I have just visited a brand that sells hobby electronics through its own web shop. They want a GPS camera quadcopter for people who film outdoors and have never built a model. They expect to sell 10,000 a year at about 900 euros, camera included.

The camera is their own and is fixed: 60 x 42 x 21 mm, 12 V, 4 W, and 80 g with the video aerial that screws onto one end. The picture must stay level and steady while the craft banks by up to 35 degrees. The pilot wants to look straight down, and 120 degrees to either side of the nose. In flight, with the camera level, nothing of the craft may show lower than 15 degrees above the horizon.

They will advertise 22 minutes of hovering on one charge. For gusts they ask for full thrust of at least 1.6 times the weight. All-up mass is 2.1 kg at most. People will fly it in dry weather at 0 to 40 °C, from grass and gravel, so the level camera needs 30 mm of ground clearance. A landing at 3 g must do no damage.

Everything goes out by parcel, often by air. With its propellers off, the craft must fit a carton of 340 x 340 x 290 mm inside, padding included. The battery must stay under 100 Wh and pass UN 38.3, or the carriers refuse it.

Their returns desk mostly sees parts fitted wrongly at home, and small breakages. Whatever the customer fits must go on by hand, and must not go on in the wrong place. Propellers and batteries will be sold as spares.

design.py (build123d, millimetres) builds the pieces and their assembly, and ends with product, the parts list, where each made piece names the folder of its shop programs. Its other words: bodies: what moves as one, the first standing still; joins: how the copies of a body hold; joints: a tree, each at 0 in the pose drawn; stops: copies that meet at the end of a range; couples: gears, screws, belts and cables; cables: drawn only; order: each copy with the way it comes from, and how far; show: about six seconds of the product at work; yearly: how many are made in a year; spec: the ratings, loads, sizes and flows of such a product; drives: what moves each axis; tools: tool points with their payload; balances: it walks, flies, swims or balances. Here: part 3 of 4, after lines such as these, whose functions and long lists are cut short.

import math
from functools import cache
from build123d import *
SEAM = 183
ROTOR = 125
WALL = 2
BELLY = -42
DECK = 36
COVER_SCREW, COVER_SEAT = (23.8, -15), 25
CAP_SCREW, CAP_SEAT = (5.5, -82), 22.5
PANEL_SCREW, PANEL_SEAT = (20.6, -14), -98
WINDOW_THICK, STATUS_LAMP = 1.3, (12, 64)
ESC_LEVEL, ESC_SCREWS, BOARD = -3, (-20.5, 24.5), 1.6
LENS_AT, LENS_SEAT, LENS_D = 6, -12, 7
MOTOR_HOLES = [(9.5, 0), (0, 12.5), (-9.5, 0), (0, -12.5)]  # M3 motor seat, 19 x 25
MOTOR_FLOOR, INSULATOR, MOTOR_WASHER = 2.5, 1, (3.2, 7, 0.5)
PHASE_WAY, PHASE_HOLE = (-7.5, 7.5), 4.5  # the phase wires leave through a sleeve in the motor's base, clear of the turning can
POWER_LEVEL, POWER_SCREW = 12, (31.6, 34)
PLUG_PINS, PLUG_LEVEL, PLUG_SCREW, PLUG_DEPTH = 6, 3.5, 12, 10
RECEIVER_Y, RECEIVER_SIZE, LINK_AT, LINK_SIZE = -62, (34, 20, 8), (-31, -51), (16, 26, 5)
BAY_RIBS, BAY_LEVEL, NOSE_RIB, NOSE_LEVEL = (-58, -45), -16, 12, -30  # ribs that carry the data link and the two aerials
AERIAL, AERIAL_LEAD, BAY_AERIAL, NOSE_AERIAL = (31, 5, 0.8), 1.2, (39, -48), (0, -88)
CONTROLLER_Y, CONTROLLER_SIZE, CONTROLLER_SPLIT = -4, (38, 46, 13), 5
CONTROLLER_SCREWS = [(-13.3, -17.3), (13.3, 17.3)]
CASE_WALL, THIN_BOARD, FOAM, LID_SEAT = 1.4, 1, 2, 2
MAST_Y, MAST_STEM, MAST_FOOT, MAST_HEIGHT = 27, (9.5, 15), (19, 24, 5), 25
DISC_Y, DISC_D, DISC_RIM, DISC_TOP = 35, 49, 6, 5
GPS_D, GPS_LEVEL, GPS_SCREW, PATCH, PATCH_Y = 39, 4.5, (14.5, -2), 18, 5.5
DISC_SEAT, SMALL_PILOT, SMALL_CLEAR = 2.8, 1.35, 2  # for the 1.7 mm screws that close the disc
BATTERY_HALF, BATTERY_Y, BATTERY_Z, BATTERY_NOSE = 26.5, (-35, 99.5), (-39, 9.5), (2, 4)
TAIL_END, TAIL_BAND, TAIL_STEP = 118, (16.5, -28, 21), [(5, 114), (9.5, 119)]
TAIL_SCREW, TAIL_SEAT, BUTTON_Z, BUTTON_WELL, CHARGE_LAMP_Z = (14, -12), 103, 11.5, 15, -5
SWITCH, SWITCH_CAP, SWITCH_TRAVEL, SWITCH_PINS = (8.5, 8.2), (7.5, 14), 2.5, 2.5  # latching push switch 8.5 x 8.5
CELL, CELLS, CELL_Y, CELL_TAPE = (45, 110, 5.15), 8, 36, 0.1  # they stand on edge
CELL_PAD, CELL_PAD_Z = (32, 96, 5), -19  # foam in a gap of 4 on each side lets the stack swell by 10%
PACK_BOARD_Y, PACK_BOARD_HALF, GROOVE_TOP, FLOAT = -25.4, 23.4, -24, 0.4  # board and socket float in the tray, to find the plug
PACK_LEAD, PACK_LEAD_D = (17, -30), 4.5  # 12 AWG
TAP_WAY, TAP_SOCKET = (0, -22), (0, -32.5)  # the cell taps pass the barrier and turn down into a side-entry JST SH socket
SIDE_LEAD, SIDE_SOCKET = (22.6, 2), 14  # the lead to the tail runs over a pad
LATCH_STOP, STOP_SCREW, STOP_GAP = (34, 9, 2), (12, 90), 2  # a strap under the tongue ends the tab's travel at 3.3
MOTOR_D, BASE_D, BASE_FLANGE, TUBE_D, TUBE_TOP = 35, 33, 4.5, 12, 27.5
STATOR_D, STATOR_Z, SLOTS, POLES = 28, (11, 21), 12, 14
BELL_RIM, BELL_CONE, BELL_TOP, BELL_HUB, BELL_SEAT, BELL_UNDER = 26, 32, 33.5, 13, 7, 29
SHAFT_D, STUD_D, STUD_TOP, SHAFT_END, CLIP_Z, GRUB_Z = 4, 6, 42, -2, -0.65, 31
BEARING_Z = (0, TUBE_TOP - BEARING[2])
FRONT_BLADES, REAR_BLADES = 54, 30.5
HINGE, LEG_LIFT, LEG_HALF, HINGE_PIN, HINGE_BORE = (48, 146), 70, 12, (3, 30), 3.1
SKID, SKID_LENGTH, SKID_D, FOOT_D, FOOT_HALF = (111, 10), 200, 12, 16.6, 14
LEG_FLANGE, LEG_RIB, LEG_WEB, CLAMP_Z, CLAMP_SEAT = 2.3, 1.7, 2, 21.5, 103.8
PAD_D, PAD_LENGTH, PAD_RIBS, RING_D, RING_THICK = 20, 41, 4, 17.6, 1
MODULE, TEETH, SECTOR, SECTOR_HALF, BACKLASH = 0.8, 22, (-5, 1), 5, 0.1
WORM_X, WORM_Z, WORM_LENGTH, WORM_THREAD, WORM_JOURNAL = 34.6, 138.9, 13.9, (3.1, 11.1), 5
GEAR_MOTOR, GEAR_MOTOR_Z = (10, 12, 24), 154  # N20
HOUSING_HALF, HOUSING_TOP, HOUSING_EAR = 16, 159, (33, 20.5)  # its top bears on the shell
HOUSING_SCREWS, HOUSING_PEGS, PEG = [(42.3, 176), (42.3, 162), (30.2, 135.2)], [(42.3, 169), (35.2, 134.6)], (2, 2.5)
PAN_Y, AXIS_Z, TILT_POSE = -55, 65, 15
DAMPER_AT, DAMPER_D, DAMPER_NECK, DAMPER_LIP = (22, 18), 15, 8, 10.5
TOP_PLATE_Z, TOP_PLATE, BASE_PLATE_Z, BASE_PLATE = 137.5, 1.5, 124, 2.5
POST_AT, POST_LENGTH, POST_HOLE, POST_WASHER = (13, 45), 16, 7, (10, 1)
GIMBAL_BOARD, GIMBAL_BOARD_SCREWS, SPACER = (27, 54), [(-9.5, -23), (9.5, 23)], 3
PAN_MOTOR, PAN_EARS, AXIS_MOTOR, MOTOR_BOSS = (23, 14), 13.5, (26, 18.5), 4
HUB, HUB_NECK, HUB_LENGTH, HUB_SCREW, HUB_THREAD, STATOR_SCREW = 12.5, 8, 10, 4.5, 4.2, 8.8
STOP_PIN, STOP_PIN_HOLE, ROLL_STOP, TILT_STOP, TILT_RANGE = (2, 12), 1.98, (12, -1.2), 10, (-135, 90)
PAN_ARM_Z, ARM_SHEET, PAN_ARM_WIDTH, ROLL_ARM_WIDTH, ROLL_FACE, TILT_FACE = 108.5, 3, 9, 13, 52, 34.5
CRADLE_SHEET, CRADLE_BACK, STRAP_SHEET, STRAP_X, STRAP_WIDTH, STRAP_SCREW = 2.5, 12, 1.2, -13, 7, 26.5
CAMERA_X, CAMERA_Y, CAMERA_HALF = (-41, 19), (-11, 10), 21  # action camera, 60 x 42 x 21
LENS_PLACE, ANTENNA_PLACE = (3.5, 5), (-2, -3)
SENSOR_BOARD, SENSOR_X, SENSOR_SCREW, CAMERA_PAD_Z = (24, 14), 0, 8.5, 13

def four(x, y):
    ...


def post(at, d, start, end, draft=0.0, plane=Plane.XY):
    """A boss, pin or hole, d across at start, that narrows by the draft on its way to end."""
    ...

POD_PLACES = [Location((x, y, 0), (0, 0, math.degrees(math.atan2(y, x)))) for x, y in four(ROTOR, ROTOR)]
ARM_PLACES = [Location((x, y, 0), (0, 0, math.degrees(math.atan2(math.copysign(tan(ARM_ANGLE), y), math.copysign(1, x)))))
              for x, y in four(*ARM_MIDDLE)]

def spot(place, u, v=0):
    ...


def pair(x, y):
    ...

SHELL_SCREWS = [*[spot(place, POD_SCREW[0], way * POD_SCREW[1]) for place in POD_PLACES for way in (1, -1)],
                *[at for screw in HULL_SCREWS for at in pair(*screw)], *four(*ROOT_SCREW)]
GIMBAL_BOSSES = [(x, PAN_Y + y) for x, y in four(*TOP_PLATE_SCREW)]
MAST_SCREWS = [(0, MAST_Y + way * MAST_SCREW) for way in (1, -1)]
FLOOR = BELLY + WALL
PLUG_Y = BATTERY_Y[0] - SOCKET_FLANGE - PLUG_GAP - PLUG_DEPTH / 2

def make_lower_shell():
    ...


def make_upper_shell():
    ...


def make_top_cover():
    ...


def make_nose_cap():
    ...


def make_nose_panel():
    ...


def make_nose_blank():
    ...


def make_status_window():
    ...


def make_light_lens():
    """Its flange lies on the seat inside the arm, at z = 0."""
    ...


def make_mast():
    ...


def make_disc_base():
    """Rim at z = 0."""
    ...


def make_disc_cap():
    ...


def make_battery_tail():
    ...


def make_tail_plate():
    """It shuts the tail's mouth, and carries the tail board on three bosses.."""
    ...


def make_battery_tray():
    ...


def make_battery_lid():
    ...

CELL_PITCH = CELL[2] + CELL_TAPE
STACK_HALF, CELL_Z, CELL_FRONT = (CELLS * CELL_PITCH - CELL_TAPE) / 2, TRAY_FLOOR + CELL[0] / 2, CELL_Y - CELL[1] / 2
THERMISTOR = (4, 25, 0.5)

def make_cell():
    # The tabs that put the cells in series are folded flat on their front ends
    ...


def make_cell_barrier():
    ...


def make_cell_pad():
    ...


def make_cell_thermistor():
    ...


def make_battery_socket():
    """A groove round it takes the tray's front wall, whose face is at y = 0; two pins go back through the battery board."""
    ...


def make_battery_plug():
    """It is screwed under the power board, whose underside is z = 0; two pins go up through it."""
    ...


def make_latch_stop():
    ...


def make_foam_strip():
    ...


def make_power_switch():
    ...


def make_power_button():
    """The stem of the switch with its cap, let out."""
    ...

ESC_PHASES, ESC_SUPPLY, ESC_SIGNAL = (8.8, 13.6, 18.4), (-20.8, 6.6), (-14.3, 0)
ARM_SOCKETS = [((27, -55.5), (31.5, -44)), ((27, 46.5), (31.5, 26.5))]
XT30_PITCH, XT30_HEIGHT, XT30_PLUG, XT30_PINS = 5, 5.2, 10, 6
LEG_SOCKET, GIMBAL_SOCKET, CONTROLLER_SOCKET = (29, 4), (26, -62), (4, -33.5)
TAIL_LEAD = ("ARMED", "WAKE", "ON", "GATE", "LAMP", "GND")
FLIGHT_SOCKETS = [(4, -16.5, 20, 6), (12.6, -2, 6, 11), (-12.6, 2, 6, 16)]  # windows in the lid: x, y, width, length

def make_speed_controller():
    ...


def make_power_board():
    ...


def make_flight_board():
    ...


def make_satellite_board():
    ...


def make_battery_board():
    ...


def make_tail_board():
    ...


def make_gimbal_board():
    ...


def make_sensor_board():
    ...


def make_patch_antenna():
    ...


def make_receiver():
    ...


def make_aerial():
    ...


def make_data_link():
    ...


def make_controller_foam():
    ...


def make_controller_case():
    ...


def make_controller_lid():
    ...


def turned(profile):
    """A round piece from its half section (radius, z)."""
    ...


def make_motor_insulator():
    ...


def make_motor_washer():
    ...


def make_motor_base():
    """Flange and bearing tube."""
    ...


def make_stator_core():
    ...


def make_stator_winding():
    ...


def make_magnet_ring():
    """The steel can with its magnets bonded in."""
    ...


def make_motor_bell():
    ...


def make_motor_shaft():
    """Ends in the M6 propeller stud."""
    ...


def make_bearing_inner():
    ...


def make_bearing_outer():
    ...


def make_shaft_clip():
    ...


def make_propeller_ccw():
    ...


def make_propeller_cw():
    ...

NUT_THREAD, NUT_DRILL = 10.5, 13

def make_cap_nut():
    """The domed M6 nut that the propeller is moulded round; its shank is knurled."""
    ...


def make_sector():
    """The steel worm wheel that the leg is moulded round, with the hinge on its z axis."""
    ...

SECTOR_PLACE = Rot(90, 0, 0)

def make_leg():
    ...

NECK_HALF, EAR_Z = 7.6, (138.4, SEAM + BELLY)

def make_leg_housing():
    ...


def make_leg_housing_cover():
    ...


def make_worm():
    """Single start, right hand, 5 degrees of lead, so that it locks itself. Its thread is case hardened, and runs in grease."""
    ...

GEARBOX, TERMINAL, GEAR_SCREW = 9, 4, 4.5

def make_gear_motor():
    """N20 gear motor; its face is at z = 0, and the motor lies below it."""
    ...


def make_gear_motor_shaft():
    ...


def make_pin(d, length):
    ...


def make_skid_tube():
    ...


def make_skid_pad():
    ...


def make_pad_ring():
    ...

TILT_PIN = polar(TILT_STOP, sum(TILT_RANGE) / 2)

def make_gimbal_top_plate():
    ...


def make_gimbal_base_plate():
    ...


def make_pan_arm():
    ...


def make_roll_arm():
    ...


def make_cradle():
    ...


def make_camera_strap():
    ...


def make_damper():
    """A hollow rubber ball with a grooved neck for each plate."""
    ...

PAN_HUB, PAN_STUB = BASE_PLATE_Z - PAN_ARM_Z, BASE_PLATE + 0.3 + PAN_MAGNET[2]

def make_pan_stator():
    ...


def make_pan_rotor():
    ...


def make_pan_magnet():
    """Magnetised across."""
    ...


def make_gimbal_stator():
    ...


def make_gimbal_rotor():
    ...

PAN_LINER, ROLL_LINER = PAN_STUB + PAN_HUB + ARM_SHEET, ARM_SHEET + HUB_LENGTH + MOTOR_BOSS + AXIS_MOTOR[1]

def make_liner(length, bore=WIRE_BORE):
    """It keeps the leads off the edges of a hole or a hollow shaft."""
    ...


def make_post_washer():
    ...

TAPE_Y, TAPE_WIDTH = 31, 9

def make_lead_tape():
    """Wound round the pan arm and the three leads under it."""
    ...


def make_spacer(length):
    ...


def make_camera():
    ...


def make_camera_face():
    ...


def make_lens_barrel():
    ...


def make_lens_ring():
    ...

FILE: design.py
def make_lens_glass():
    with BuildPart() as glass:
        with BuildSketch(Plane.XZ):
            with BuildLine():
                Polyline((0, 15.8), (0, 14), (9.8, 14), (9.8, 14.5), (6, 14.5))
                RadiusArc((6, 14.5), (0, 15.8), -14.5)
            make_face()
        revolve(axis=Axis.Z)
    return glass.part


def make_antenna_plug():
    """The hexagon nut of an SMA plug."""
    with BuildPart() as plug:
        with BuildSketch(Plane.XY.offset(0.3)):
            RegularPolygon(4, 6, major_radius=False, rotation=30)
        extrude(amount=5.2)
        add(post((0, 0), 6.35, 0, 4), mode=Mode.SUBTRACT)
    return plug.part


def make_antenna():
    with BuildPart() as antenna:
        with BuildSketch(Plane.XZ):
            with BuildLine():
                Polyline((0, 26.5), (0, 5.5), (5.5, 5.5), (7, 8.5), (13.5, 9))
                ThreePointArc((13.5, 9), (16.6, 10.6), (17.7, 13.5))
                Polyline((17.7, 13.5), (17.7, 16.9), (17.3, 17.2), (17.7, 17.5), (17.3, 18.6), (11.5, 24.6))  # seam of its halves, and the cone
                Bezier((11.5, 24.6), (10, 26.2), (6, 26.5), (0, 26.5))
            make_face()
        revolve(axis=Axis.Z)
    return antenna.part


# ---- Screws. The origin is under the head
def pan_screw(d, length, head, height, point):
    with BuildPart() as screw:
        add(turned([(0, -length), (d / 2 - point[0], -length), (d / 2, point[1] - length), (d / 2, 0), (head / 2, 0), (head / 2, height / 2), (head / 3.2, height), (0, height)]))
        with BuildSketch(Plane.XY.offset(height)):
            Rectangle(head / 2, 0.5)
            Rectangle(0.5, head / 2)
        extrude(amount=-height / 2, mode=Mode.SUBTRACT)
    return screw.part


def make_tapping_screw(length):
    return pan_screw(2.2, length, 4.2, 1.8, (0.9, 1.76))


def make_small_screw():
    return pan_screw(1.7, 6.5, 3.2, 1.4, (0.7, 1.36))


def make_m2_screw(length):
    return pan_screw(2, length, 4, 1.6, (0.25, 0.25))


def socketed(profile, top, across, depth):
    with BuildPart() as screw:
        add(turned(profile))
        with BuildSketch(Plane.XY.offset(top)):
            RegularPolygon(across / 2, 6, major_radius=False)
        extrude(amount=-depth, mode=Mode.SUBTRACT)
    return screw.part


def make_motor_screw():
    return socketed([(0, -8), (1.15, -8), (1.5, -7.65), (1.5, 0), (2.75, 0), (2.75, 2.7), (2.5, 3), (0, 3)], 3, 2.5, 1.6)


def make_grub_screw():
    return socketed([(0, -3), (0.75, -3), (1, -2.75), (1, 0), (0, 0)], 0, 0.9, 1.2)


# ---- Where the copies stand
HULL = Pos(0, 0, SEAM)
FLIP = Rot(180, 0, 0)
TO_NOSE, TO_TAIL, TO_LEFT, TO_RIGHT = Rot(90, 0, 0), Rot(-90, 0, 0), Rot(0, 90, 0), Rot(0, -90, 0)
MOTORS = [Pos(0, 0, SEAM + INSULATOR) * place for place in POD_PLACES]
BLADE_ANGLES = (FRONT_BLADES, -FRONT_BLADES, -REAR_BLADES, REAR_BLADES)
PROPELLERS = [Location((x, y, SEAM + INSULATOR + BELL_TOP), (0, 0, angle)) for (x, y), angle in zip(four(ROTOR, ROTOR), BLADE_ANGLES)]
CLOCKWISE, ANTICLOCKWISE = (0, 3), (1, 2)
ESCS = [HULL * place * Pos(0, 0, ESC_LEVEL) for place in ARM_PLACES]
POWER = HULL * Pos(0, 0, POWER_LEVEL)
CONTROLLER = POWER * Pos(0, CONTROLLER_Y, BOARD + FOAM + CONTROLLER_SPLIT)
DISC = HULL * Pos(0, DISC_Y, DECK + MAST_HEIGHT + DISC_RIM)
SATELLITE = DISC * Pos(0, 0, GPS_LEVEL - DISC_RIM)
TAIL_BOARD = HULL * Location(Plane((0, TAIL_SEAT, 0), x_dir=(-1, 0, 0), z_dir=(0, 1, 0)))
BUTTON = TAIL_BOARD * Pos(0, BUTTON_Z, BOARD)
STRAP_Z = BELLY - STOP_GAP - LATCH_STOP[2]
SIDES = [Rot(0, 0, 0), Rot(0, 0, 180)]
HINGES = [side * Pos(HINGE[0], 0, HINGE[1]) for side in SIDES]
LEG_MOTORS = [side * Pos(WORM_X, 0, GEAR_MOTOR_Z) * Rot(0, 0, 90) * FLIP for side in SIDES]
SKIDS = [side * Pos(SKID[0], 0, SKID[1]) for side in SIDES]
PAD_ENDS = [skid * way * Pos(0, 0, SKID_LENGTH / 2 - RING_THICK - PAD_LENGTH) for skid in SKIDS for way in (TO_NOSE, TO_TAIL)]
GIMBAL = Pos(0, PAN_Y, 0)
PAN = GIMBAL * Pos(0, 0, BASE_PLATE_Z) * FLIP
GIMBAL_PCB = GIMBAL * Pos(0, 0, BASE_PLATE_Z + BASE_PLATE + SPACER)
POSTS = [GIMBAL * Pos(*at, TOP_PLATE_Z - POST_LENGTH) for at in pair(*POST_AT)]
CENTRE = Pos(0, PAN_Y, AXIS_Z)
ROLL = CENTRE * Pos(0, ROLL_FACE, 0) * TO_TAIL
TILT = CENTRE * Pos(TILT_FACE, 0, 0) * TO_LEFT * Rot(0, 0, 90)
CAMERA = CENTRE * Rot(TILT_POSE, 0, 0)
QUARTER = Rot(0, 0, 90)
TILT_ROTOR = TILT * Rot(0, 0, TILT_POSE)
CRADLE = CAMERA * Pos(0, CRADLE_BACK + CRADLE_SHEET, 0) * TO_NOSE
SENSOR = CAMERA * Pos(SENSOR_X, CRADLE_BACK + CRADLE_SHEET + SPACER, 0) * TO_TAIL * Rot(0, 0, 180)
LENS = CAMERA * Pos(LENS_PLACE[0], CAMERA_Y[0], LENS_PLACE[1]) * TO_NOSE
ANTENNA = CAMERA * Pos(CAMERA_X[0], *ANTENNA_PLACE) * TO_RIGHT

if __name__ == "__main__":
    screw, medium_screw, long_screw = (make_tapping_screw(length) for length in (6.5, 9.5, 13))
    small_screw, motor_screw, grub, strip = make_small_screw(), make_motor_screw(), make_grub_screw(), make_foam_strip()
    m2x4, m2x5, m2x6, m2x20 = (make_m2_screw(length) for length in (4, 5, 6, 20))
    washer, stop_pin, catch_post, post_washer, cell_pad = make_motor_washer(), make_pin(*STOP_PIN), make_spacer(POST_LENGTH), make_post_washer(), make_cell_pad()
    insulator, base, core, winding = make_motor_insulator(), make_motor_base(), make_stator_core(), make_stator_winding()
    bell, magnets, shaft, clip = make_motor_bell(), make_magnet_ring(), make_motor_shaft(), make_shaft_clip()
    inner, outer, nut, clockwise, anticlockwise = make_bearing_inner(), make_bearing_outer(), make_cap_nut(), make_propeller_cw(), make_propeller_ccw()
    esc, lens, cell, damper, spacer = make_speed_controller(), make_light_lens(), make_cell(), make_damper(), make_spacer(SPACER)
    leg, housing, housing_cover, pin, worm = make_leg(), make_leg_housing(), make_leg_housing_cover(), make_pin(*HINGE_PIN), make_worm()

    gear_motor, gear_shaft, tube, pad, ring = make_gear_motor(), make_gear_motor_shaft(), make_skid_tube(), make_skid_pad(), make_pad_ring()
    stator, rotor, sleeve = make_gimbal_stator(), make_gimbal_rotor(), make_liner(BASE_FLANGE + 1.5, PHASE_HOLE)
    assembly = Compound(children=[
        HULL * make_lower_shell(),  # Lower shell
        HULL * make_upper_shell(),  # Upper shell
        HULL * make_top_cover(),  # Top cover
        HULL * make_nose_cap(),  # Nose cap
        HULL * make_nose_panel(),  # Nose panel
        HULL * make_nose_blank(),  # Nose blank
        HULL * Pos(0, 0, DECK - WINDOW_THICK) * make_status_window(),  # Status window
        *[HULL * place * Pos(LENS_AT, 0, LENS_SEAT) * lens for place in ARM_PLACES],  # Light lens
        *[HULL * Pos(0, TAIL_END, CHARGE_LAMP_Z) * TO_NOSE * lens],  # Light lens
        HULL * Pos(0, STOP_SCREW[1], STRAP_Z) * make_latch_stop(),  # Latch stop
        *[HULL * Pos(*at, STRAP_Z) * FLIP * screw for at in pair(*STOP_SCREW)],  # Latch stop screw
        *[HULL * Pos(*at, -WALL) * FLIP * screw for at in SHELL_SCREWS],  # Shell screw
        *[HULL * Pos(*at, COVER_SEAT + 1.6) * screw for at in pair(*COVER_SCREW)],  # Cover screw
        *[HULL * Pos(*at, CAP_SEAT - WALL) * FLIP * screw for at in pair(*CAP_SCREW)],  # Nose cap screw
        *[HULL * Pos(x, PANEL_SEAT + 1.7, z) * TO_TAIL * screw for x, z in pair(*PANEL_SCREW)],  # Nose panel screw
        HULL * Pos(0, MAST_Y, DECK) * make_mast(),  # Mast
        DISC * make_disc_base(),  # Disc base
        DISC * make_disc_cap(),  # Disc cap
        SATELLITE * make_satellite_board(),  # Satellite board
        SATELLITE * Pos(0, PATCH_Y, THIN_BOARD) * make_patch_antenna(),  # Patch antenna
        *[HULL * Pos(*at, DECK - 1.3 * WALL) * FLIP * medium_screw for at in MAST_SCREWS],  # Mast screw
        *[HULL * Pos(*at, DECK + MAST_HEIGHT + WALL) * screw for at in MAST_SCREWS],  # Disc screw
        *[DISC * Pos(*at, DISC_SEAT - DISC_RIM) * FLIP * small_screw for at in pair(*GPS_SCREW)],  # Disc cap screw
        *[place * esc for place in ESCS],  # Speed controller
        *[place * Pos(u, 0, BOARD) * screw for place in ESCS for u in ESC_SCREWS],  # Arm board screw
        POWER * make_power_board(),  # Power board
        POWER * Pos(0, PLUG_Y) * make_battery_plug(),  # Battery plug
        *[POWER * Pos(*at, BOARD) * m2x6 for at in pair(PLUG_SCREW, PLUG_Y)],  # Plug screw
        *[POWER * Pos(*at, BOARD) * screw for at in four(*POWER_SCREW)],  # Power board screw
        POWER * Pos(0, CONTROLLER_Y, BOARD) * make_controller_foam(),  # Controller foam
        CONTROLLER * make_controller_case(),  # Controller case
        CONTROLLER * make_flight_board(),  # Flight board
        CONTROLLER * make_controller_lid(),  # Controller lid
        *[CONTROLLER * Pos(*at, LID_SEAT) * screw for at in CONTROLLER_SCREWS],  # Controller screw
        HULL * Pos(0, RECEIVER_Y, FLOOR) * make_receiver(),  # Receiver
        *[HULL * place * make_aerial() for place in (Pos(*NOSE_AERIAL, NOSE_LEVEL), Pos(*BAY_AERIAL, BAY_LEVEL) * QUARTER)],  # Aerial
        HULL * Pos(*LINK_AT, BAY_LEVEL) * make_data_link(),  # Data link
        HULL * make_battery_tray(),  # Battery tray
        HULL * make_battery_lid(),  # Battery lid
        HULL * make_battery_tail(),  # Battery tail
        HULL * make_tail_plate(),  # Tail plate
        *[HULL * Pos(k * CELL_PITCH - STACK_HALF, CELL_Y, CELL_Z) * TO_LEFT * cell for k in range(CELLS)],  # Cell
        *[HULL * Pos(0, CELL_Y, CELL_PAD_Z) * way * Pos(0, 0, STACK_HALF) * cell_pad for way in (TO_LEFT, TO_RIGHT)],  # Cell pad
        HULL * Pos(-STACK_HALF, THERMISTOR[1] / 2 - 10, SIDE_LEAD[1]) * TO_RIGHT * make_cell_thermistor(),  # Cell thermistor
        HULL * Pos(0, CELL_FRONT, CELL_Z) * TO_NOSE * make_cell_barrier(),  # Cell barrier
        HULL * Pos(0, BATTERY_Y[0], PLUG_LEVEL) * make_battery_socket(),  # Battery socket
        HULL * Pos(0, PACK_BOARD_Y, 0) * TO_NOSE * make_battery_board(),  # Battery board
        TAIL_BOARD * make_tail_board(),  # Tail board
        BUTTON * make_power_switch(),  # Power switch
        BUTTON * make_power_button(),  # Power button
        *[HULL * Pos(x, BATTERY_Y[1] - CASE_WALL - 0.2, z) * TO_NOSE * long_screw for x, z in pair(*TAIL_SCREW)],  # Tail screw
        *[place * Pos(0, 0, -INSULATOR) * insulator for place in MOTORS],  # Motor insulator
        *[place * base for place in MOTORS],  # Motor base
        *[place * Pos(*PHASE_WAY) * sleeve for place in MOTORS],  # Phase sleeve
        *[place * core for place in MOTORS],  # Stator core
        *[place * winding for place in MOTORS],  # Stator winding
        *[place * Pos(0, 0, z) * outer for place in MOTORS for z in BEARING_Z],  # Bearing outer ring
        *[place * Pos(0, 0, z) * inner for place in MOTORS for z in BEARING_Z],  # Bearing inner ring
        *[place * bell for place in MOTORS],  # Motor bell
        *[place * magnets for place in MOTORS],  # Magnet ring
        *[MOTORS[k] * shaft for k in CLOCKWISE],  # Left-hand shaft
        *[MOTORS[k] * shaft for k in ANTICLOCKWISE],  # Right-hand shaft
        *[place * Pos(0, 0, CLIP_Z + 0.03) * clip for place in MOTORS],  # Shaft clip
        *[place * Pos(BELL_SEAT / 2 + 3, 0, GRUB_Z) * TO_LEFT * grub for place in MOTORS],  # Grub screw
        *[place * Pos(*at, -INSULATOR - MOTOR_FLOOR) * FLIP * washer for place in MOTORS for at in MOTOR_HOLES],  # Motor washer
        *[place * Pos(*at, -INSULATOR - MOTOR_FLOOR - MOTOR_WASHER[2]) * FLIP * motor_screw for place in MOTORS for at in MOTOR_HOLES],  # Motor screw
        *[PROPELLERS[k] * clockwise for k in CLOCKWISE],  # Clockwise propeller
        *[PROPELLERS[k] * anticlockwise for k in ANTICLOCKWISE],  # Anticlockwise propeller
        *[PROPELLERS[k] * nut for k in CLOCKWISE],  # Left-hand cap nut
        *[PROPELLERS[k] * nut for k in ANTICLOCKWISE],  # Right-hand cap nut
        *[place * leg for place in HINGES],  # Leg
        *[place * SECTOR_PLACE * make_sector() for place in HINGES],  # Sector
        *[place * housing for place in HINGES],  # Leg housing
        *[place * housing_cover for place in HINGES],  # Leg housing cover
        *[place * TO_NOSE * Pos(0, 0, -HINGE_PIN[1] / 2) * pin for place in HINGES],  # Hinge pin
        *[side * Pos(WORM_X, 0, WORM_Z) * worm for side in SIDES],  # Worm
        *[place * gear_motor for place in LEG_MOTORS],  # Leg motor
        *[place * gear_shaft for place in LEG_MOTORS],  # Leg motor shaft
        *[side * Pos(x, -NECK_HALF, z) * TO_NOSE * long_screw for side in SIDES for x, z in HOUSING_SCREWS],  # Housing screw
        *[side * Pos(HOUSING_EAR[0], way * HOUSING_EAR[1], EAR_Z[0] - 0.03) * FLIP * medium_screw for side in SIDES for way in (1, -1)],  # Leg screw
        *[side * Pos(CLAMP_SEAT, 0, CLAMP_Z) * TO_RIGHT * long_screw for side in SIDES],  # Clamp screw
        *[place * TO_NOSE * tube for place in SKIDS],  # Skid tube
        *[place * pad for place in PAD_ENDS],  # Skid pad
        *[place * Pos(0, 0, z) * ring for place in PAD_ENDS for z in (-RING_THICK, PAD_LENGTH)],  # Pad ring
        GIMBAL * Pos(0, 0, TOP_PLATE_Z) * make_gimbal_top_plate(),  # Gimbal top plate
        *[Pos(*at, TOP_PLATE_Z) * FLIP * screw for at in GIMBAL_BOSSES],  # Gimbal screw
        *[GIMBAL * Pos(*at, BASE_PLATE_Z + BASE_PLATE) * damper for at in four(*DAMPER_AT)],  # Damper
        GIMBAL * Pos(0, 0, BASE_PLATE_Z) * make_gimbal_base_plate(),  # Gimbal base plate
        GIMBAL_PCB * make_gimbal_board(),  # Gimbal board
        *[GIMBAL_PCB * Pos(*at, -SPACER) * spacer for at in GIMBAL_BOARD_SCREWS],  # Board spacer
        *[GIMBAL_PCB * Pos(*at, THIN_BOARD) * m2x6 for at in GIMBAL_BOARD_SCREWS],  # Gimbal board screw
        PAN * make_pan_stator(),  # Pan stator
        PAN * QUARTER * make_pan_rotor(),  # Pan rotor
        PAN * Pos(0, 0, -PAN_STUB) * make_pan_magnet(),  # Pan magnet
        *[PAN * Pos(*at, -BASE_PLATE) * FLIP * m2x5 for at in pair(PAN_EARS, 0)],  # Pan motor screw
        GIMBAL * Pos(0, 0, PAN_ARM_Z - ARM_SHEET) * QUARTER * make_pan_arm(),  # Pan arm
        *[place * stator for place in (ROLL * QUARTER, TILT)],  # Gimbal stator
        *[place * rotor for place in (ROLL, TILT_ROTOR)],  # Gimbal rotor
        CENTRE * Pos(0, ROLL_FACE - HUB_LENGTH, 0) * TO_NOSE * make_roll_arm(),  # Roll arm
        *[place * Pos(*at, -ARM_SHEET) * FLIP * m2x6 for place in (ROLL * QUARTER, TILT) for at in pair(STATOR_SCREW, 0)],  # Stator screw
        *[PAN * QUARTER * Pos(*at, PAN_HUB + ARM_SHEET) * m2x6 for at in pair(HUB_SCREW, 0)],  # Hub screw
        *[ROLL * Pos(*at, -HUB_LENGTH - ARM_SHEET) * FLIP * m2x6 for at in pair(HUB_SCREW, 0)],  # Hub screw
        *[TILT_ROTOR * Pos(*at, -HUB_LENGTH - CRADLE_SHEET) * FLIP * m2x6 for at in pair(HUB_SCREW, 0)],  # Hub screw
        PAN * Pos(0, 0, -PAN_STUB) * make_liner(PAN_LINER),  # Pan liner
        ROLL * Pos(0, 0, -HUB_LENGTH - ARM_SHEET) * make_liner(ROLL_LINER),  # Roll liner
        *[ROLL * QUARTER * Pos(*at, -STOP_PIN[1]) * stop_pin for at in pair(*ROLL_STOP)],  # Stop pin
        *[CENTRE * Pos(TILT_FACE, -TILT_PIN[0], TILT_PIN[1]) * TO_RIGHT * stop_pin],  # Stop pin
        *[place * catch_post for place in POSTS],  # Catch post
        *[place * FLIP * post_washer for place in POSTS],  # Catch washer
        *[place * Pos(0, 0, -POST_WASHER[1]) * FLIP * m2x20 for place in POSTS],  # Catch screw
        GIMBAL * Pos(0, TAPE_Y, PAN_ARM_Z - ARM_SHEET) * make_lead_tape(),  # Lead tape
        CRADLE * make_cradle(),  # Cradle
        SENSOR * make_sensor_board(),  # Sensor board
        *[SENSOR * Pos(*at, -SPACER) * spacer for at in pair(SENSOR_SCREW, 0)],  # Board spacer
        *[SENSOR * Pos(*at, THIN_BOARD) * m2x6 for at in pair(SENSOR_SCREW, 0)],  # Gimbal board screw
        *[CAMERA * Pos(STRAP_X, CRADLE_BACK, way * CAMERA_PAD_Z) * TO_NOSE * strip for way in (1, -1)],  # Camera pad
        CAMERA * Pos(STRAP_X, CRADLE_BACK, -STRAP_SCREW) * TO_NOSE * QUARTER * make_camera_strap(),  # Camera strap
        *[CAMERA * Pos(STRAP_X, CRADLE_BACK - STRAP_SHEET, way * STRAP_SCREW) * TO_NOSE * m2x4 for way in (1, -1)],  # Strap screw
        CAMERA * make_camera(),  # Camera
        CAMERA * make_camera_face(),  # Camera face
        LENS * make_lens_barrel(),  # Lens barrel
        LENS * make_lens_ring(),  # Lens ring
        LENS * make_lens_glass(),  # Lens glass
        ANTENNA * make_antenna_plug(),  # Antenna plug
        ANTENNA * make_antenna(),  # Antenna
    ])


# ---- The product
def made(name, material, finish, **more):
    return {name: {"folder": name.lower().replace(" ", "_").replace("-", "_"), "material": material, "finish": finish, **more}}


def unit(name, sold_as, material, finish, grams, **more):
    return {name: {"bought": sold_as, "material": material, "finish": finish, "grams": grams, **more}}


def standard(size, *names):
    return {name: {"bought": size} for name in names}


def thread(male, d, pitch, start, end):
    return {"male": male, "d": d, "pitch": pitch, "from": list(start), "to": list(end)}


def tapped_m2(spacing, face, depth):
    return [thread(False, 2, 0.4, (x, 0, face), (x, 0, face + depth)) for x in (spacing, -spacing)]


def copies(name, *numbers):
    return [f"{name}-{n}" for n in numbers]


def put(names, way=(0, 0, 1), travel=40, **more):
    return {"put": [names] if isinstance(names, str) else names, "from": [round(v, 4) for v in way], "travel": travel, **more}


def first(*names):
    return {"put": list(names)}


def group(name, *steps):
    return {"group": name, "steps": list(steps)}


def along(place, way):
    return tuple((place * Pos(*way)).position - place.position)


UP, DOWN, AHEAD, BEHIND, LEFT, RIGHT = (0, 0, 1), (0, 0, -1), (0, -1, 0), (0, 1, 0), (1, 0, 0), (-1, 0, 0)
WHITE, BLACK, ANODISED = "white plastic", "#1c1c1e plastic", "black anodised"
MOTOR_KIT = "wound stator 2810, 12 slots, for 400 rpm/V at 29.6 V"
PAN_UNIT = "brushless gimbal motor 1806, hollow shaft, stop pin at 155 deg each way, 15 ohm, 12 V 0.8 A"
AXIS_UNIT = "brushless gimbal motor 2208, hollow shaft, 24 ohm, 12 V 0.5 A"
CAMERA_UNIT, ANTENNA_UNIT = "HD action camera with 5.8 GHz transmitter, 12 V 4 W", "5.8 GHz mushroom antenna with SMA plug"
GEAR_UNIT, SWITCH_UNIT = "micro metal gear motor N20, 12 V, 100 rpm", "PCB latching push switch 8.5 x 8.5, self-locking, round cap"
STUD = [thread(True, STUD_D, 1, (0, 0, BELL_TOP + 1.5), (0, 0, STUD_TOP))]
NUT = [thread(False, STUD_D, 1, (0, 0, 0), (0, 0, NUT_THREAD))]

PIECES = {
    **made("Lower shell", "PC-ABS", WHITE), **made("Upper shell", "PC-ABS", WHITE), **made("Top cover", "PC-ABS", WHITE),
    **made("Nose cap", "PC-ABS", BLACK), **made("Nose panel", "PC-ABS", BLACK), **made("Nose blank", "PC-ABS", BLACK),
    **made("Status window", "PC", "#101014 plastic"), **made("Light lens", "PC", "clear"),
    **made("Mast", "PC-ABS", WHITE), **made("Disc base", "PC-ABS", WHITE), **made("Disc cap", "PC-ABS", WHITE),
    **made("Controller case", "ABS", BLACK), **made("Controller lid", "ABS", BLACK), **made("Controller foam", "foam", "black foam"),
    **made("Battery tray", "PC-ABS V0", WHITE), **made("Battery lid", "PC-ABS V0", WHITE), **made("Battery tail", "PC-ABS V0", WHITE),
    **made("Tail plate", "PC-ABS V0", WHITE), **made("Latch stop", "aluminium 5052-H32", "aluminium"),
    **made("Speed controller", "FR4", "green"), **made("Power board", "FR4", "green"), **made("Flight board", "FR4", "green"),
    **made("Satellite board", "FR4", "green"), **made("Battery board", "FR4", "green"), **made("Gimbal board", "FR4", "black"),
    **made("Sensor board", "FR4", "black"), **made("Tail board", "FR4", "green"),
    **made("Cell barrier", "PET", BLACK), **made("Motor insulator", "PET", BLACK), **made("Motor base", "aluminium 6061-T6", ANODISED),
    **made("Motor bell", "aluminium 6061-T6", ANODISED),
    **made("Left-hand shaft", "stainless steel 420", "stainless steel", threads=STUD),
    **made("Right-hand shaft", "stainless steel 420", "stainless steel", threads=STUD),
    **made("Left-hand cap nut", "aluminium 6061-T6", "aluminium", threads=NUT),
    **made("Right-hand cap nut", "aluminium 6061-T6", ANODISED, threads=NUT),
    **made("Clockwise propeller", "PA6-GF30", WHITE), **made("Anticlockwise propeller", "PA6-GF30", WHITE),
    **made("Leg", "PA6-GF30", WHITE), **made("Leg housing", "PA6-GF30", WHITE), **made("Leg housing cover", "PA6-GF30", WHITE),
    **made("Sector", "sintered steel", "steel"), **made("Worm", "case-hardening steel 16MnCr5", "steel"),
    **made("Skid pad", "foam", "#18181a foam"), **made("Pad ring", "rubber EPDM", "#e0201c rubber"),
    **made("Gimbal top plate", "aluminium 5052-H32", ANODISED), **made("Gimbal base plate", "aluminium 5052-H32", ANODISED),
    **made("Pan arm", "aluminium 5052-H32", ANODISED), **made("Roll arm", "aluminium 5052-H32", ANODISED),
    **made("Cradle", "aluminium 5052-H32", ANODISED), **made("Camera strap", "aluminium 5052-H32", "#606264 anodised"),
    **made("Damper", "silicone", "#a8aaae rubber"),
    **made("Camera pad", "foam", "black foam", folder="foam_strip"), **made("Cell pad", "foam", "black foam"),
    **unit("Stator core", MOTOR_KIT, "steel", "dark grey paint", 23), **unit("Stator winding", MOTOR_KIT, "copper", "copper", 14),
    **unit("Magnet ring", "rotor ring 35 mm with 14 NdFeB magnets", "steel", "#2c2c2f paint", 28),
    **unit("Cell", "lithium polymer pouch cell 3.7 V 3 Ah 10C, 5.15 x 45 x 110", "aluminium", "aluminium", 62),
    **unit("Cell thermistor", "film thermistor 10k NTC, 25 x 4, with lead", "PET", "#b8741a plastic", 0.1),
    **unit("Battery socket", "two-pole blade socket 40 A, board mount", "PA6", BLACK, 5),
    **unit("Battery plug", "two-pole blade plug 40 A, board mount", "PA6", BLACK, 6, threads=[thread(False, 2, 0.4, (*at, 0), (*at, -6)) for at in pair(PLUG_SCREW, 0)]),
    **unit("Power switch", SWITCH_UNIT, "pa66", BLACK, 0.97), **unit("Power button", SWITCH_UNIT, "pom", WHITE, 0.25),
    **unit("Patch antenna", "ceramic GNSS patch antenna 18 x 18 x 2", "ceramic", "#c9b89a plastic", 3),
    **unit("Receiver", "2.4 GHz 12-channel radio receiver with two U.FL sockets, 5 V", "ABS", BLACK, 11),
    **unit("Aerial", "2.4 GHz printed dipole antenna 31 x 5, self-adhesive, with coaxial lead and U.FL plug", "FR4", "green", 0.5),
    **unit("Data link", "Bluetooth telemetry module, 5 V", "ABS", "#2a4a8a plastic", 5),
    **unit("Leg motor", GEAR_UNIT, "steel", "zinc steel", 8.5, threads=[thread(False, 1.6, 0.35, (x, 0, 0), (x, 0, -1.5)) for x in (-GEAR_SCREW, GEAR_SCREW)]),
    **unit("Leg motor shaft", GEAR_UNIT, "steel", "steel", 1.5),
    **unit("Skid tube", "carbon fibre tube 12 x 10.5 x 200", "carbon fibre", "#151517 plastic", 8),
    **unit("Board spacer", "round spacer M2 x 3, bore 2.2, outside 4, nylon", "PA6", BLACK, 0.03),
    **unit("Catch post", "round spacer M2 x 16, bore 2.2, outside 4, nylon", "PA6", BLACK, 0.16),
    **unit("Catch washer", "large washer M2, 2.2 x 10 x 1", "steel", "blackened steel", 0.6),
    **unit("Pan magnet", "ring magnet 12 x 6 x 2, magnetised across, neodymium", "neodymium", "nickel", 1.3),
    **unit("Pan liner", "silicone sleeve 5.2 x 4.6 x 23.3", "silicone", "black rubber", 0.13),
    **unit("Roll liner", "silicone sleeve 5.2 x 4.6 x 35.5", "silicone", "black rubber", 0.2),
    **unit("Phase sleeve", "silicone sleeve 4.7 x 4.1 x 6", "silicone", "black rubber", 0.03),
    **unit("Lead tape", "cloth harness tape 9 wide", "fabric", "black fabric", 0.05),
    **unit("Pan stator", PAN_UNIT, "aluminium", ANODISED, 13, threads=tapped_m2(PAN_EARS, 0, 2.5)),
    **unit("Pan rotor", PAN_UNIT, "steel", "#38383b paint", 12, threads=tapped_m2(HUB_SCREW, PAN_HUB, -HUB_THREAD)),
    **unit("Gimbal stator", AXIS_UNIT, "aluminium", "#6d7076 paint", 20, threads=tapped_m2(STATOR_SCREW, 0, 4)),
    **unit("Gimbal rotor", AXIS_UNIT, "steel", "#8b8780 paint", 18, threads=tapped_m2(HUB_SCREW, -HUB_LENGTH, HUB_THREAD)),
    **unit("Camera", CAMERA_UNIT, "ABS", "#2b2e30 plastic", 54), **unit("Camera face", CAMERA_UNIT, "ABS", "#e4e6e8 plastic", 4),
    **unit("Lens barrel", CAMERA_UNIT, "ABS", BLACK, 9), **unit("Lens ring", CAMERA_UNIT, "aluminium", "chrome", 0.3),
    **unit("Lens glass", CAMERA_UNIT, "glass", "#1a1418 plastic", 1),
    **unit("Antenna", ANTENNA_UNIT, "ABS", "#dcdde0 plastic", 8),
    **unit("Antenna plug", ANTENNA_UNIT, "brass", "brass", 1.2, threads=[thread(False, 6.35, 0.706, (0, 0, 0.3), (0, 0, 4))]),
    **standard("BEARING 684", "Bearing outer ring", "Bearing inner ring"), **standard("DIN6799 3.2", "Shaft clip"),
    **standard("ISO4026 M2x3", "Grub screw"), **standard("ISO4762 M3x8", "Motor screw"), **standard("ISO7089 M3", "Motor washer"),
    **standard("ISO2338 3x30", "Hinge pin"), **standard("ISO2338 2x12", "Stop pin"),
    **standard("TAPPING 2.2x6.5", "Shell screw", "Cover screw", "Nose panel screw", "Disc screw", "Arm board screw",
               "Power board screw", "Controller screw", "Gimbal screw", "Nose cap screw", "Latch stop screw"),
    **standard("TAPPING 1.7x6.5", "Disc cap screw"), **standard("TAPPING 2.2x9.5", "Mast screw", "Leg screw"),
    **standard("TAPPING 2.2x13", "Housing screw", "Clamp screw", "Tail screw"), **standard("ISO7045 M2x4", "Strap screw"), **standard("ISO7045 M2x20", "Catch screw"),
    **standard("ISO7045 M2x5", "Pan motor screw"), **standard("ISO7045 M2x6", "Gimbal board screw", "Stator screw", "Hub screw", "Plug screw"),
}
PIECES["Camera"]["threads"] = [thread(True, 6.35, 0.706, (CAMERA_X[0], *ANTENNA_PLACE), (CAMERA_X[0] - 4, *ANTENNA_PLACE))]

ROTORS = ["front left rotor", "front right rotor", "rear left rotor", "rear right rotor"]
SHAFTS = ["Left-hand shaft-1", "Right-hand shaft-1", "Right-hand shaft-2", "Left-hand shaft-2"]
NUTS = [name.replace("shaft", "cap nut") for name in SHAFTS]
BLADES = ["Clockwise propeller-1", "Anticlockwise propeller-1", "Anticlockwise propeller-2", "Clockwise propeller-2"]
LEGS = ["left leg", "right leg"]
CAMERA_PARTS = ["Camera-1", "Camera face-1", "Lens barrel-1", "Lens ring-1", "Lens glass-1"]
BODIES = {"frame": [], "power button": ["Power button-1"]}
JOINS = [["Nose blank-1", "Nose panel-1", "glue"], ["Status window-1", "Upper shell-1", "glue"], ["Light lens-5", "Battery tail-1", "glue"],
         *[[name, "Lower shell-1", "glue"] for name in (*copies("Light lens", 1, 2, 3, 4), *copies("Aerial", 1, 2), "Receiver-1", "Data link-1")],
         ["Patch antenna-1", "Satellite board-1", "solder"], ["Battery plug-1", "Power board-1", "solder"],
         ["Battery socket-1", "Battery board-1", "solder"], ["Power switch-1", "Tail board-1", "solder"],
         ["Controller foam-1", "Power board-1", "glue"], ["Controller case-1", "Controller foam-1", "glue"],
         ["Cell-4", "Battery tray-1", "glue"], ["Cell barrier-1", "Cell-4", "glue"], *[[*copies("Cell", k + 1, k), "glue"] for k in range(1, CELLS)],
         ["Cell pad-1", f"Cell-{CELLS}", "glue"], ["Cell pad-2", "Cell-1", "glue"], ["Cell thermistor-1", "Cell-1", "glue"],
         ["Battery tray-1", "Battery lid-1", "glue"], ["Battery tray-1", "Lower shell-1", "snap"],
         *[[name, "Cradle-1", "glue"] for name in copies("Camera pad", 1, 2)], ["Lead tape-1", "Pan arm-1", "glue"], ["Pan magnet-1", "Pan rotor-1", "glue"],
         ["Pan liner-1", "Pan rotor-1", "press"], ["Roll liner-1", "Gimbal rotor-1", "press"],
         ["Stop pin-1", "Pan arm-1", "press"], ["Stop pin-2", "Pan arm-1", "press"], ["Stop pin-3", "Roll arm-1", "press"],
         *[[name, plate, "snap"] for name in copies("Damper", 1, 2, 3, 4) for plate in ("Gimbal top plate-1", "Gimbal base plate-1")]]
# The motor screws are tightened to 0.2 N m, which is 11 MPa under their washers
JOINTS = [{"name": "power button", "type": "slide", "on": "frame", "moves": "power button", "at": list(BUTTON.position), "axis": AHEAD, "range": [0, SWITCH_TRAVEL]}]
DRIVES, COUPLES, STOPS, MOTOR_STEPS, LEG_STEPS = [], [], [], [], []

for k, name in enumerate(ROTORS):
    n, rings = k + 1, (2 * k + 1, 2 * k + 2)
    lower, upper = ([f"Bearing outer ring-{ring}", f"Bearing inner ring-{ring}"] for ring in rings)
    BODIES[name] = [f"Motor bell-{n}", f"Magnet ring-{n}", SHAFTS[k], f"Shaft clip-{n}", f"Grub screw-{n}", BLADES[k], NUTS[k], *copies("Bearing inner ring", *rings)]
    JOINS += [[f"Stator core-{n}", f"Motor base-{n}", "glue"], [f"Magnet ring-{n}", f"Motor bell-{n}", "glue"], [SHAFTS[k], f"Motor bell-{n}", "press"],
              [BLADES[k], NUTS[k], "overmould"], [f"Shaft clip-{n}", SHAFTS[k], "snap"], [f"Phase sleeve-{n}", f"Motor base-{n}", "press"],
              *[[ring, f"Motor base-{n}", "press"] for ring in copies("Bearing outer ring", *rings)],
              # the shaft is a light push fit in its bearings, and the clip holds it
              *[[ring, SHAFTS[k], "press"] for ring in copies("Bearing inner ring", *rings)]]
    JOINTS.append({"name": name, "type": "hinge", "on": "frame", "moves": name, "at": list(MOTORS[k].position), "axis": DOWN if k in CLOCKWISE else UP})
    DRIVES.append({"joint": name, "by": [f"Stator core-{n}", f"Magnet ring-{n}"], "rated": 0.1, "peak": 0.16, "speed": 60000})
    MOTOR_STEPS += [
        group(f"bell {n}", first(f"Motor bell-{n}"), put(SHAFTS[k], DOWN), put(f"Grub screw-{n}", along(MOTORS[k], LEFT), 20), put(f"Magnet ring-{n}", DOWN)),
        # a tube anvil reaches through the empty lower seat, and backs the upper inner ring while the shaft goes in;
        # the lower bearing follows under a sleeve that bears on both its rings, with the stud on the anvil and the flange in a collet
        group(f"motor {n}", first(f"Motor base-{n}"), put(f"Phase sleeve-{n}", DOWN, 10), put(upper), put([f"Stator core-{n}", f"Stator winding-{n}"]),
              put(f"@bell {n}", UP, 50), put(lower, DOWN), put(f"Shaft clip-{n}", along(MOTORS[k], RIGHT), 25), put(f"Motor insulator-{n}", DOWN, 10)),
        # motor and speed controller are soldered together on the bench, and go in as a pair
        put(f"@motor {n}"), put(f"Speed controller-{n}"), put(copies("Arm board screw", *rings)),
        *[put(copies(part, *range(4 * k + 1, 4 * k + 5)), DOWN, 30) for part in ("Motor washer", "Motor screw")]]

for k, name in enumerate(LEGS):
    n, way, pads, rings = k + 1, 1 - 2 * k, (2 * k + 1, 2 * k + 2), range(4 * k + 1, 4 * k + 5)
    BODIES[name] = [f"Leg-{n}", f"Sector-{n}", f"Hinge pin-{n}", f"Skid tube-{n}", f"Clamp screw-{n}", *copies("Skid pad", *pads), *copies("Pad ring", *rings)]
    BODIES[f"{name} worm"] = [f"Worm-{n}", f"Leg motor shaft-{n}"]
    JOINS += [[f"Skid tube-{n}", f"Leg-{n}", "clamp"], [f"Leg-{n}", f"Sector-{n}", "overmould"], [f"Leg-{n}", f"Hinge pin-{n}", "overmould"],
              *[[soft, f"Skid tube-{n}", "press"] for soft in (*copies("Skid pad", *pads), *copies("Pad ring", *rings))]]
    JOINTS += [{"name": name, "type": "hinge", "on": "frame", "moves": name, "at": list(HINGES[k].position), "axis": [0, -way, 0], "range": [0, LEG_LIFT], "lifted": True},
               {"name": f"{name} worm", "type": "hinge", "on": "frame", "moves": f"{name} worm", "at": [way * WORM_X, 0, WORM_Z], "axis": UP}]
    COUPLES.append({"follows": f"{name} worm", "drive": name, "ratio": TEETH, "between": [f"Worm-{n}", f"Sector-{n}"]})
    STOPS += [{"joint": name, "at": end, "between": [f"Leg-{n}", f"Leg housing-{n}"]} for end in (0, LEG_LIFT)]
    # 0.03 N m steadily and 0.07 at the current limit, through 22 : 1 at 28%. There is no brake: the worm locks itself
    DRIVES.append({"joint": name, "by": [f"Leg motor-{n}", f"Leg motor shaft-{n}"], "rated": 0.18, "peak": 0.43, "speed": 25, "brake": True})
    fore, aft = (0, -way, 0), (0, way, 0)
    LEG_STEPS += [
        group(f"skid {n}", first(f"Sector-{n}"), put(f"Leg-{n}", (way, 0, 0), 20), put(f"Hinge pin-{n}", fore),
              put(f"Skid tube-{n}", fore, 130), put(f"Clamp screw-{n}", (-way, 0, 0), 20),
              *[put(soft, end, 60) for pad, end in zip(pads, (fore, aft)) for soft in (f"Pad ring-{2 * pad - 1}", f"Skid pad-{pad}", f"Pad ring-{2 * pad}")]),
        group(f"leg drive {n}", first(f"Leg motor-{n}", f"Leg motor shaft-{n}"), put(f"Worm-{n}", DOWN, 15)),
        group(name, first(f"Leg housing-{n}"), put(f"@skid {n}", fore), put(f"@leg drive {n}", fore),
              put(f"Leg housing cover-{n}", fore), put(copies("Housing screw", *range(3 * k + 1, 3 * k + 4)), fore, 20)),
        put(f"@{name}", DOWN, 60), put(copies("Leg screw", *pads), DOWN, 12)]

BODIES["pan arm"] = ["Pan rotor-1", "Pan magnet-1", "Pan arm-1", "Pan liner-1", "Lead tape-1", "Gimbal stator-1",
                     *copies("Hub screw", 1, 2), *copies("Stator screw", 1, 2), *copies("Stop pin", 1, 2)]
BODIES["roll arm"] = ["Gimbal rotor-1", "Roll arm-1", "Roll liner-1", "Gimbal stator-2", "Stop pin-3", *copies("Hub screw", 3, 4), *copies("Stator screw", 3, 4)]
BODIES["cradle"] = ["Gimbal rotor-2", "Cradle-1", "Sensor board-1", *copies("Camera pad", 1, 2), "Camera strap-1", "Antenna-1", "Antenna plug-1", *CAMERA_PARTS,
                    *copies("Hub screw", 5, 6), *copies("Board spacer", 3, 4), *copies("Gimbal board screw", 3, 4), *copies("Strap screw", 1, 2)]

JOINTS += [{"name": "pan", "type": "hinge", "on": "frame", "moves": "pan arm", "at": [0, PAN_Y, PAN_ARM_Z], "axis": UP, "range": [-150, 150]},
           {"name": "roll", "type": "hinge", "on": "pan arm", "moves": "roll arm", "at": list(ROLL.position), "axis": BEHIND, "range": [-45, 45]},
           {"name": "tilt", "type": "hinge", "on": "roll arm", "moves": "cradle", "at": list(TILT.position), "axis": RIGHT, "range": [TILT_POSE + end for end in TILT_RANGE]}]
DRIVES += [{"joint": "pan", "by": ["Pan stator-1", "Pan rotor-1"], "rated": 0.02, "peak": 0.035, "speed": 180},
           {"joint": "roll", "by": ["Gimbal stator-1", "Gimbal rotor-1"], "rated": 0.04, "peak": 0.06, "speed": 180},
           {"joint": "tilt", "by": ["Gimbal stator-2", "Gimbal rotor-2"], "rated": 0.04, "peak": 0.06, "speed": 180}]

LENS_WAY, SENSOR_WAY = along(CAMERA, AHEAD), along(CAMERA, BEHIND)
ORDER = [
    first("Lower shell-1"), put(copies("Light lens", 1, 2, 3, 4)), put("Latch stop-1", DOWN, 15), put(copies("Latch stop screw", 1, 2), DOWN, 15),
    group("nose", first("Nose panel-1"), put("Nose blank-1", AHEAD, 15)), put("@nose", AHEAD), put(copies("Nose panel screw", 1, 2), BEHIND, 12),
    *MOTOR_STEPS, put("Receiver-1", UP, 60), put(["Data link-1", *copies("Aerial", 1, 2)], UP, 60), *LEG_STEPS,
    group("power", first("Power board-1"), put("Battery plug-1", DOWN, 15), put(copies("Plug screw", 1, 2))),
    put("@power"), put(copies("Power board screw", 1, 2, 3, 4)),
    group("controller", first("Controller case-1"), put("Flight board-1"), put("Controller lid-1"), put(copies("Controller screw", 1, 2))),
    put("Controller foam-1"), put("@controller"),
    group("satellite", first("Satellite board-1"), put("Patch antenna-1")),
    group("disc", first("Mast-1"), put("Disc base-1"), put(copies("Disc screw", 1, 2)), put("@satellite"), put("Disc cap-1"),
          put(copies("Disc cap screw", 1, 2), DOWN, 12)),
    group("top", first("Upper shell-1"), put("Nose cap-1"), put(copies("Nose cap screw", 1, 2), DOWN), put("Status window-1", UP, 10),
          put("@disc"), put(copies("Mast screw", 1, 2), DOWN)),
    # the satellite lead hangs out of the hatch while the shells are closed, and is plugged in through it
    put("@top", UP, 60), put(copies("Shell screw", *range(1, len(SHELL_SCREWS) + 1)), DOWN, 55),
    put("Top cover-1", UP, 15, path=[[0, 0, 12], [0, -60, 0]]), put(copies("Cover screw", 1, 2)),
    group("pan arm", first("Pan arm-1"), put(copies("Stop pin", 1, 2), AHEAD, 15)),
    group("roll arm", first("Roll arm-1"), put("Stop pin-3", RIGHT, 15)),
    # the leads are threaded through the shafts and plugged in before the top plate covers the board
    group("gimbal", first("Gimbal base plate-1"), put(["Pan stator-1", "Pan rotor-1"], DOWN), put(copies("Pan motor screw", 1, 2)), put("Pan magnet-1"),
          put(copies("Board spacer", 1, 2)), put("Gimbal board-1"), put(copies("Gimbal board screw", 1, 2)),
          put("@pan arm", DOWN), put(copies("Hub screw", 1, 2), DOWN), put("Pan liner-1", DOWN, 30),
          put(["Gimbal stator-1", "Gimbal rotor-1"], BEHIND), put(copies("Stator screw", 1, 2), AHEAD),
          put("@roll arm", AHEAD), put(copies("Hub screw", 3, 4), AHEAD), put("Roll liner-1", BEHIND),
          put(["Gimbal stator-2", "Gimbal rotor-2"], LEFT), put(copies("Stator screw", 3, 4), RIGHT), {"put": ["Lead tape-1"], "in_place": "wound"},
          put(copies("Damper", 1, 2, 3, 4)), put("Gimbal top plate-1", UP, 10),
          *[put(copies(part, 1, 2), DOWN, 22) for part in ("Catch post", "Catch washer", "Catch screw")]),
    group("cradle", first("Cradle-1"), put(copies("Board spacer", 3, 4), SENSOR_WAY), put("Sensor board-1", SENSOR_WAY),
          put(copies("Gimbal board screw", 3, 4), SENSOR_WAY), put(copies("Camera pad", 1, 2), LENS_WAY)),
    put("@gimbal", DOWN, 30), put(copies("Gimbal screw", 1, 2, 3, 4), DOWN, 20), put("@cradle", RIGHT, 20), put(copies("Hub screw", 5, 6), RIGHT, 70),
    put(CAMERA_PARTS, LENS_WAY), put("Camera strap-1", LENS_WAY), put(copies("Strap screw", 1, 2), LENS_WAY), put(["Antenna-1", "Antenna plug-1"], RIGHT, 8),
    # the tail's lead is plugged in before the plate shuts the tail
    group("tail", first("Battery tail-1"), put("Light lens-5", AHEAD, 35),
          group("switch", first("Tail board-1"), put(["Power switch-1", "Power button-1"], BEHIND)), put("@switch", AHEAD), put("Tail plate-1", AHEAD)),
    # cells, board and socket are wired on the bench, and are lowered into the tray as one
    group("cells", first("Cell-1"), *[put(f"Cell-{k + 1}", LEFT, 10) for k in range(1, CELLS)], put("Cell pad-1", LEFT, 10),
          put(["Cell pad-2", "Cell thermistor-1"], RIGHT, 10), put("Cell barrier-1", AHEAD, 10), put("Battery board-1", AHEAD, 10), put("Battery socket-1", AHEAD, 10)),
    group("battery", first("Battery tray-1"), put("@tail", BEHIND), put(copies("Tail screw", 1, 2), AHEAD, 15),
          put("@cells", path=[[0, 0, 14], [0, -4.2, 0], [0, 0, 46]]), put("Battery lid-1", path=[[0, 0, 3], [0, -140, 0]])),
    put("@battery", BEHIND, 140),
    # each propeller comes out of the mould with its nut in it, and is spun on by hand
    *[step for k in range(4) for step in (group(f"propeller {k + 1}", first(NUTS[k]), put(BLADES[k], DOWN, 15)), put(f"@propeller {k + 1}", UP, 20))],
]


def cable(d, finish, *way, aside=(0, 0, 0)):
    """In the way, a name sets the body and a Location the frame of the points after it; a point may end in its direction."""
    body, place, points = "frame", Location(), []
    for item in way:
        if isinstance(item, str):
            body = item
        elif isinstance(item, Location):
            place = item
        else:
            points.append((body, (place * Pos(*item[:3])).position, Vector(along(place, item[3])) if item[3:] else None))
    through, aside, before = [], Vector(aside), None
    for k, (body, at, heading) in enumerate(points):
        if heading is None:
            heading = (at - points[k - 1][1]).normalized() + (points[k + 1][1] - at).normalized()
        heading = heading.normalized()
        if k and before.cross(heading).length > 0.001:
            aside = aside.rotate(Axis((0, 0, 0), before.cross(heading)), before.get_angle(heading))
        through.append([body, [round(v, 2) for v in at + aside], [round(v, 3) for v in heading]])
        before = heading
    return {"d": d, "finish": finish, "through": through}


def ribbon(d, finishes, across, *way):
    """Wires side by side; across is how they lie at the start."""
    return [cable(d, finish, *way, aside=Vector(across) * (k - (len(finishes) - 1) / 2) * d) for k, finish in enumerate(finishes)]


def cores(nets):
    return [RED if net[0] == "+" else DARK if net == "GND" else GREY for net in nets]


def loop(start, end, way, lift=0):
    """A half circle that leaves start in that direction and comes back to end."""
    start, end, way = Vector(start), Vector(end), Vector(way)
    crown = (start + end) / 2 + way * ((end - start).length / 2 + lift)
    return [(*start, tuple(way)), (*crown, tuple(end - start)), (*end, tuple(-way))]


# Supply rails
#   29.6 V, 30 A: eight cells, two 12 AWG leads, fuse, shunt, discharge and charge transistors and socket on the battery board, blade plug,
#     power board; plus is on the left (+x) all the way. Monitor U1 cuts off at over- and undervoltage, overcurrent and heat of the cells,
#     and balances them at 4 mA; the pack is charged through its socket
#   12 V, 3 A: converter U1 on the power board, for the leg motors, the gimbal and the camera
#   5 V, 3 A: converter U2 on the power board, for the flight controller, receiver, data link, satellite board, status lamps and buzzer
#   12 V, 0.1 A: converter U3 on each speed controller, for its gate driver and processor
#   3.3 V, 0.25 to 0.6 A: a regulator on each board that needs it
# Drivers, inputs and cables
#   rotor motors, held to 7 A by a shunt: a speed controller in each arm; two 18 AWG wires with an XT30 plug, a throttle lead and three phase wires each
#   leg motors, limited to 0.13 A and switched off 4 s after they start: bridges U3 and U4 on the power board; a twin lead each, alike on both sides
#   pan motor, 0.8 A at most, roll and tilt motors, 0.5 A: drivers U3 to U5 on the gimbal board; a three-core lead with its own plug each, through the hollow shafts
#   pan angle: Hall sensors U6 and U7 under the gimbal board, beside the magnet on the pan shaft
#   gyroscope on the cradle and camera: six-core lead from the gimbal board, with a bight beside the tilt hub
#   satellite receiver and compass (six cores, up the mast), radio receiver (three), data link (four): sockets J2 to J4 of the flight controller
#   status lamps under the window, buzzer by the louvres: transistors on the power board, switched by the flight controller through its fifteen-core lead
#   cell taps, cell thermistor, power button and charge lamp: sockets J3, J5 and J6 of the battery board
#   the power button cuts the whole supply; the craft has no other stop button, and no brakes
RED, DARK, GREY = "red rubber", "black rubber", "grey rubber"
ON_ESC, ON_POWER, ON_FLIGHT = ESC_LEVEL + BOARD, POWER_LEVEL + BOARD, POWER_LEVEL + BOARD + FOAM + CONTROLLER_SPLIT + THIN_BOARD
WIRE_LEVEL, IN_SOCKET = 1.5, THIN_BOARD + 0.9  # of a side-entry JST SH socket over its board, and of a JST SUR socket


def beside_cells(way, end):
    """From a socket on the back of the battery board into the gap beside the cells."""
    (x, z), y = SIDE_LEAD, PACK_BOARD_Y + WIRE_LEVEL
    return [HULL, (way * SIDE_SOCKET, y, z, (way, 0, 0)), (way * (x - 4), y, z, (way, 0, 0)), (way * x, y + 4, z, BEHIND), (way * x, end, z, BEHIND)]


CABLES = [cable(PACK_LEAD_D, colour, HULL, (x, CELL_FRONT, z, AHEAD), (x, PACK_BOARD_Y, z, AHEAD)) for (x, z), colour in zip(pair(*PACK_LEAD), (RED, DARK))]
CABLES += ribbon(0.6, [GREY] * (CELLS - 1), LEFT, HULL, (TAP_WAY[0], CELL_FRONT, TAP_WAY[1], AHEAD),
                 *[(TAP_SOCKET[0], PACK_BOARD_Y + WIRE_LEVEL, z, DOWN) for z in (TAP_WAY[1] - 4, TAP_SOCKET[1])])
CABLES += ribbon(0.6, [GREY] * 2, UP, *beside_cells(-1, CELL_FRONT + 1), (-STACK_HALF - 0.35, -10, SIDE_LEAD[1], BEHIND))
CABLES += ribbon(0.6, cores(TAIL_LEAD), DOWN, *beside_cells(1, TAIL_SEAT + BOARD + WIRE_LEVEL - 4),
                 *[(x, TAIL_SEAT + BOARD + WIRE_LEVEL, SIDE_LEAD[1], RIGHT) for x in (SIDE_LEAD[0] - 4, SIDE_SOCKET)])

# for a front and a rear arm on the left: where the outer and the inner supply wire leave their plug, and their ways; the way of the throttle lead
ARM_WAYS = [([(1, (47, -51.8, 9.4), (55.4, -54.6, 7.6)), (-1, (44.5, -61.5, 8.6))], [(44, -46.5, 15), (51.5, -53.5, 14.5), (57.5, -63.5, 10)]),
            ([(1, (46, 50, 12.6), (55.4, 54.8, 7.6)), (-1, (42.5, 49.5, 16.4, BEHIND), (42.8, 58, 14), (47.2, 64.6, 7.8))],
             [(41.5, 31.5, 15.1), (46.5, 45, 16), (52, 55, 14.5), (57.5, 63.5, 10)])]
for k, (arm, motor) in enumerate(zip(ARM_PLACES, POD_PLACES)):
    way, rear, outer_side = 1 - 2 * (k % 2), k // 2, 1 if k in CLOCKWISE else -1
    ((mouth, middle), (x, y)), (wires, throttle), out = ARM_SOCKETS[rear], ARM_WAYS[rear], (way, 0, 0)
    level = ON_POWER + XT30_HEIGHT / 2 if rear else POWER_LEVEL - XT30_HEIGHT / 2
    for (pole, *points), side in zip(wires, (outer_side, -outer_side)):
        plug = [(way * u, middle + pole * XT30_PITCH / 2, level, out) for u in (mouth - XT30_PINS, mouth + XT30_PLUG)]
        CABLES.append(cable(1.7, RED if side > 0 else DARK, HULL, *plug, *[(way * u, *rest) for u, *rest in points],
                            (*spot(arm, ESC_SUPPLY[0], side * ESC_SUPPLY[1]), ON_ESC, DOWN)))
    CABLES.append(cable(1.2, GREY, HULL, *[(way * u, y, ON_POWER + WIRE_LEVEL, out) for u in (x, x + 4)], *[(way * u, *rest) for u, *rest in throttle],
                        (*spot(arm, *ESC_SIGNAL), ON_ESC + 5, DOWN), (*spot(arm, *ESC_SIGNAL), ON_ESC + 0.5, DOWN)))
    # the phase wires pass between the screw towers, under the motor's base and up through it
    x, y = PHASE_WAY
    for u, v in zip(ESC_PHASES, (1.25, -1.25, 0)):
        CABLES.append(cable(1.2, DARK, HULL * arm, (u, 0, ON_ESC, UP), (u + 4.8, 1.3 * v, 3.5, LEFT), HULL * motor, (-39, v, 2.6), (-24, v, -3, (1, 0, -0.3)),
                            (-17.6 - 0.5 * v, 4 + 0.85 * v, -4.4, (1, 0.9, 0)), (x - 4, y + v, -4.4, LEFT), (x, y + v, -0.4, UP), (x, y + v, STATOR_Z[0] - 2.2, UP)))
for side in SIDES:
    for way, colour in ((-1, RED), (1, DARK)):
        over_edge = loop((37.7, way / 2, ON_POWER + 3), (LEG_SOCKET[0], LEG_SOCKET[1] + way / 2, ON_POWER + 3), UP)
        CABLES.append(cable(0.8, colour, HULL * side, (WORM_X, way * TERMINAL, GEAR_MOTOR_Z + GEAR_MOTOR[2] + 3 - SEAM, UP), *over_edge,
                            (*over_edge[-1][:2], ON_POWER + 0.5, DOWN)))

(POWER_X, POWER_Y), (GPS_X, GPS_Y), (RADIO_X, RADIO_Y) = [(x, CONTROLLER_Y + y) for x, y, *size in FLIGHT_SOCKETS]
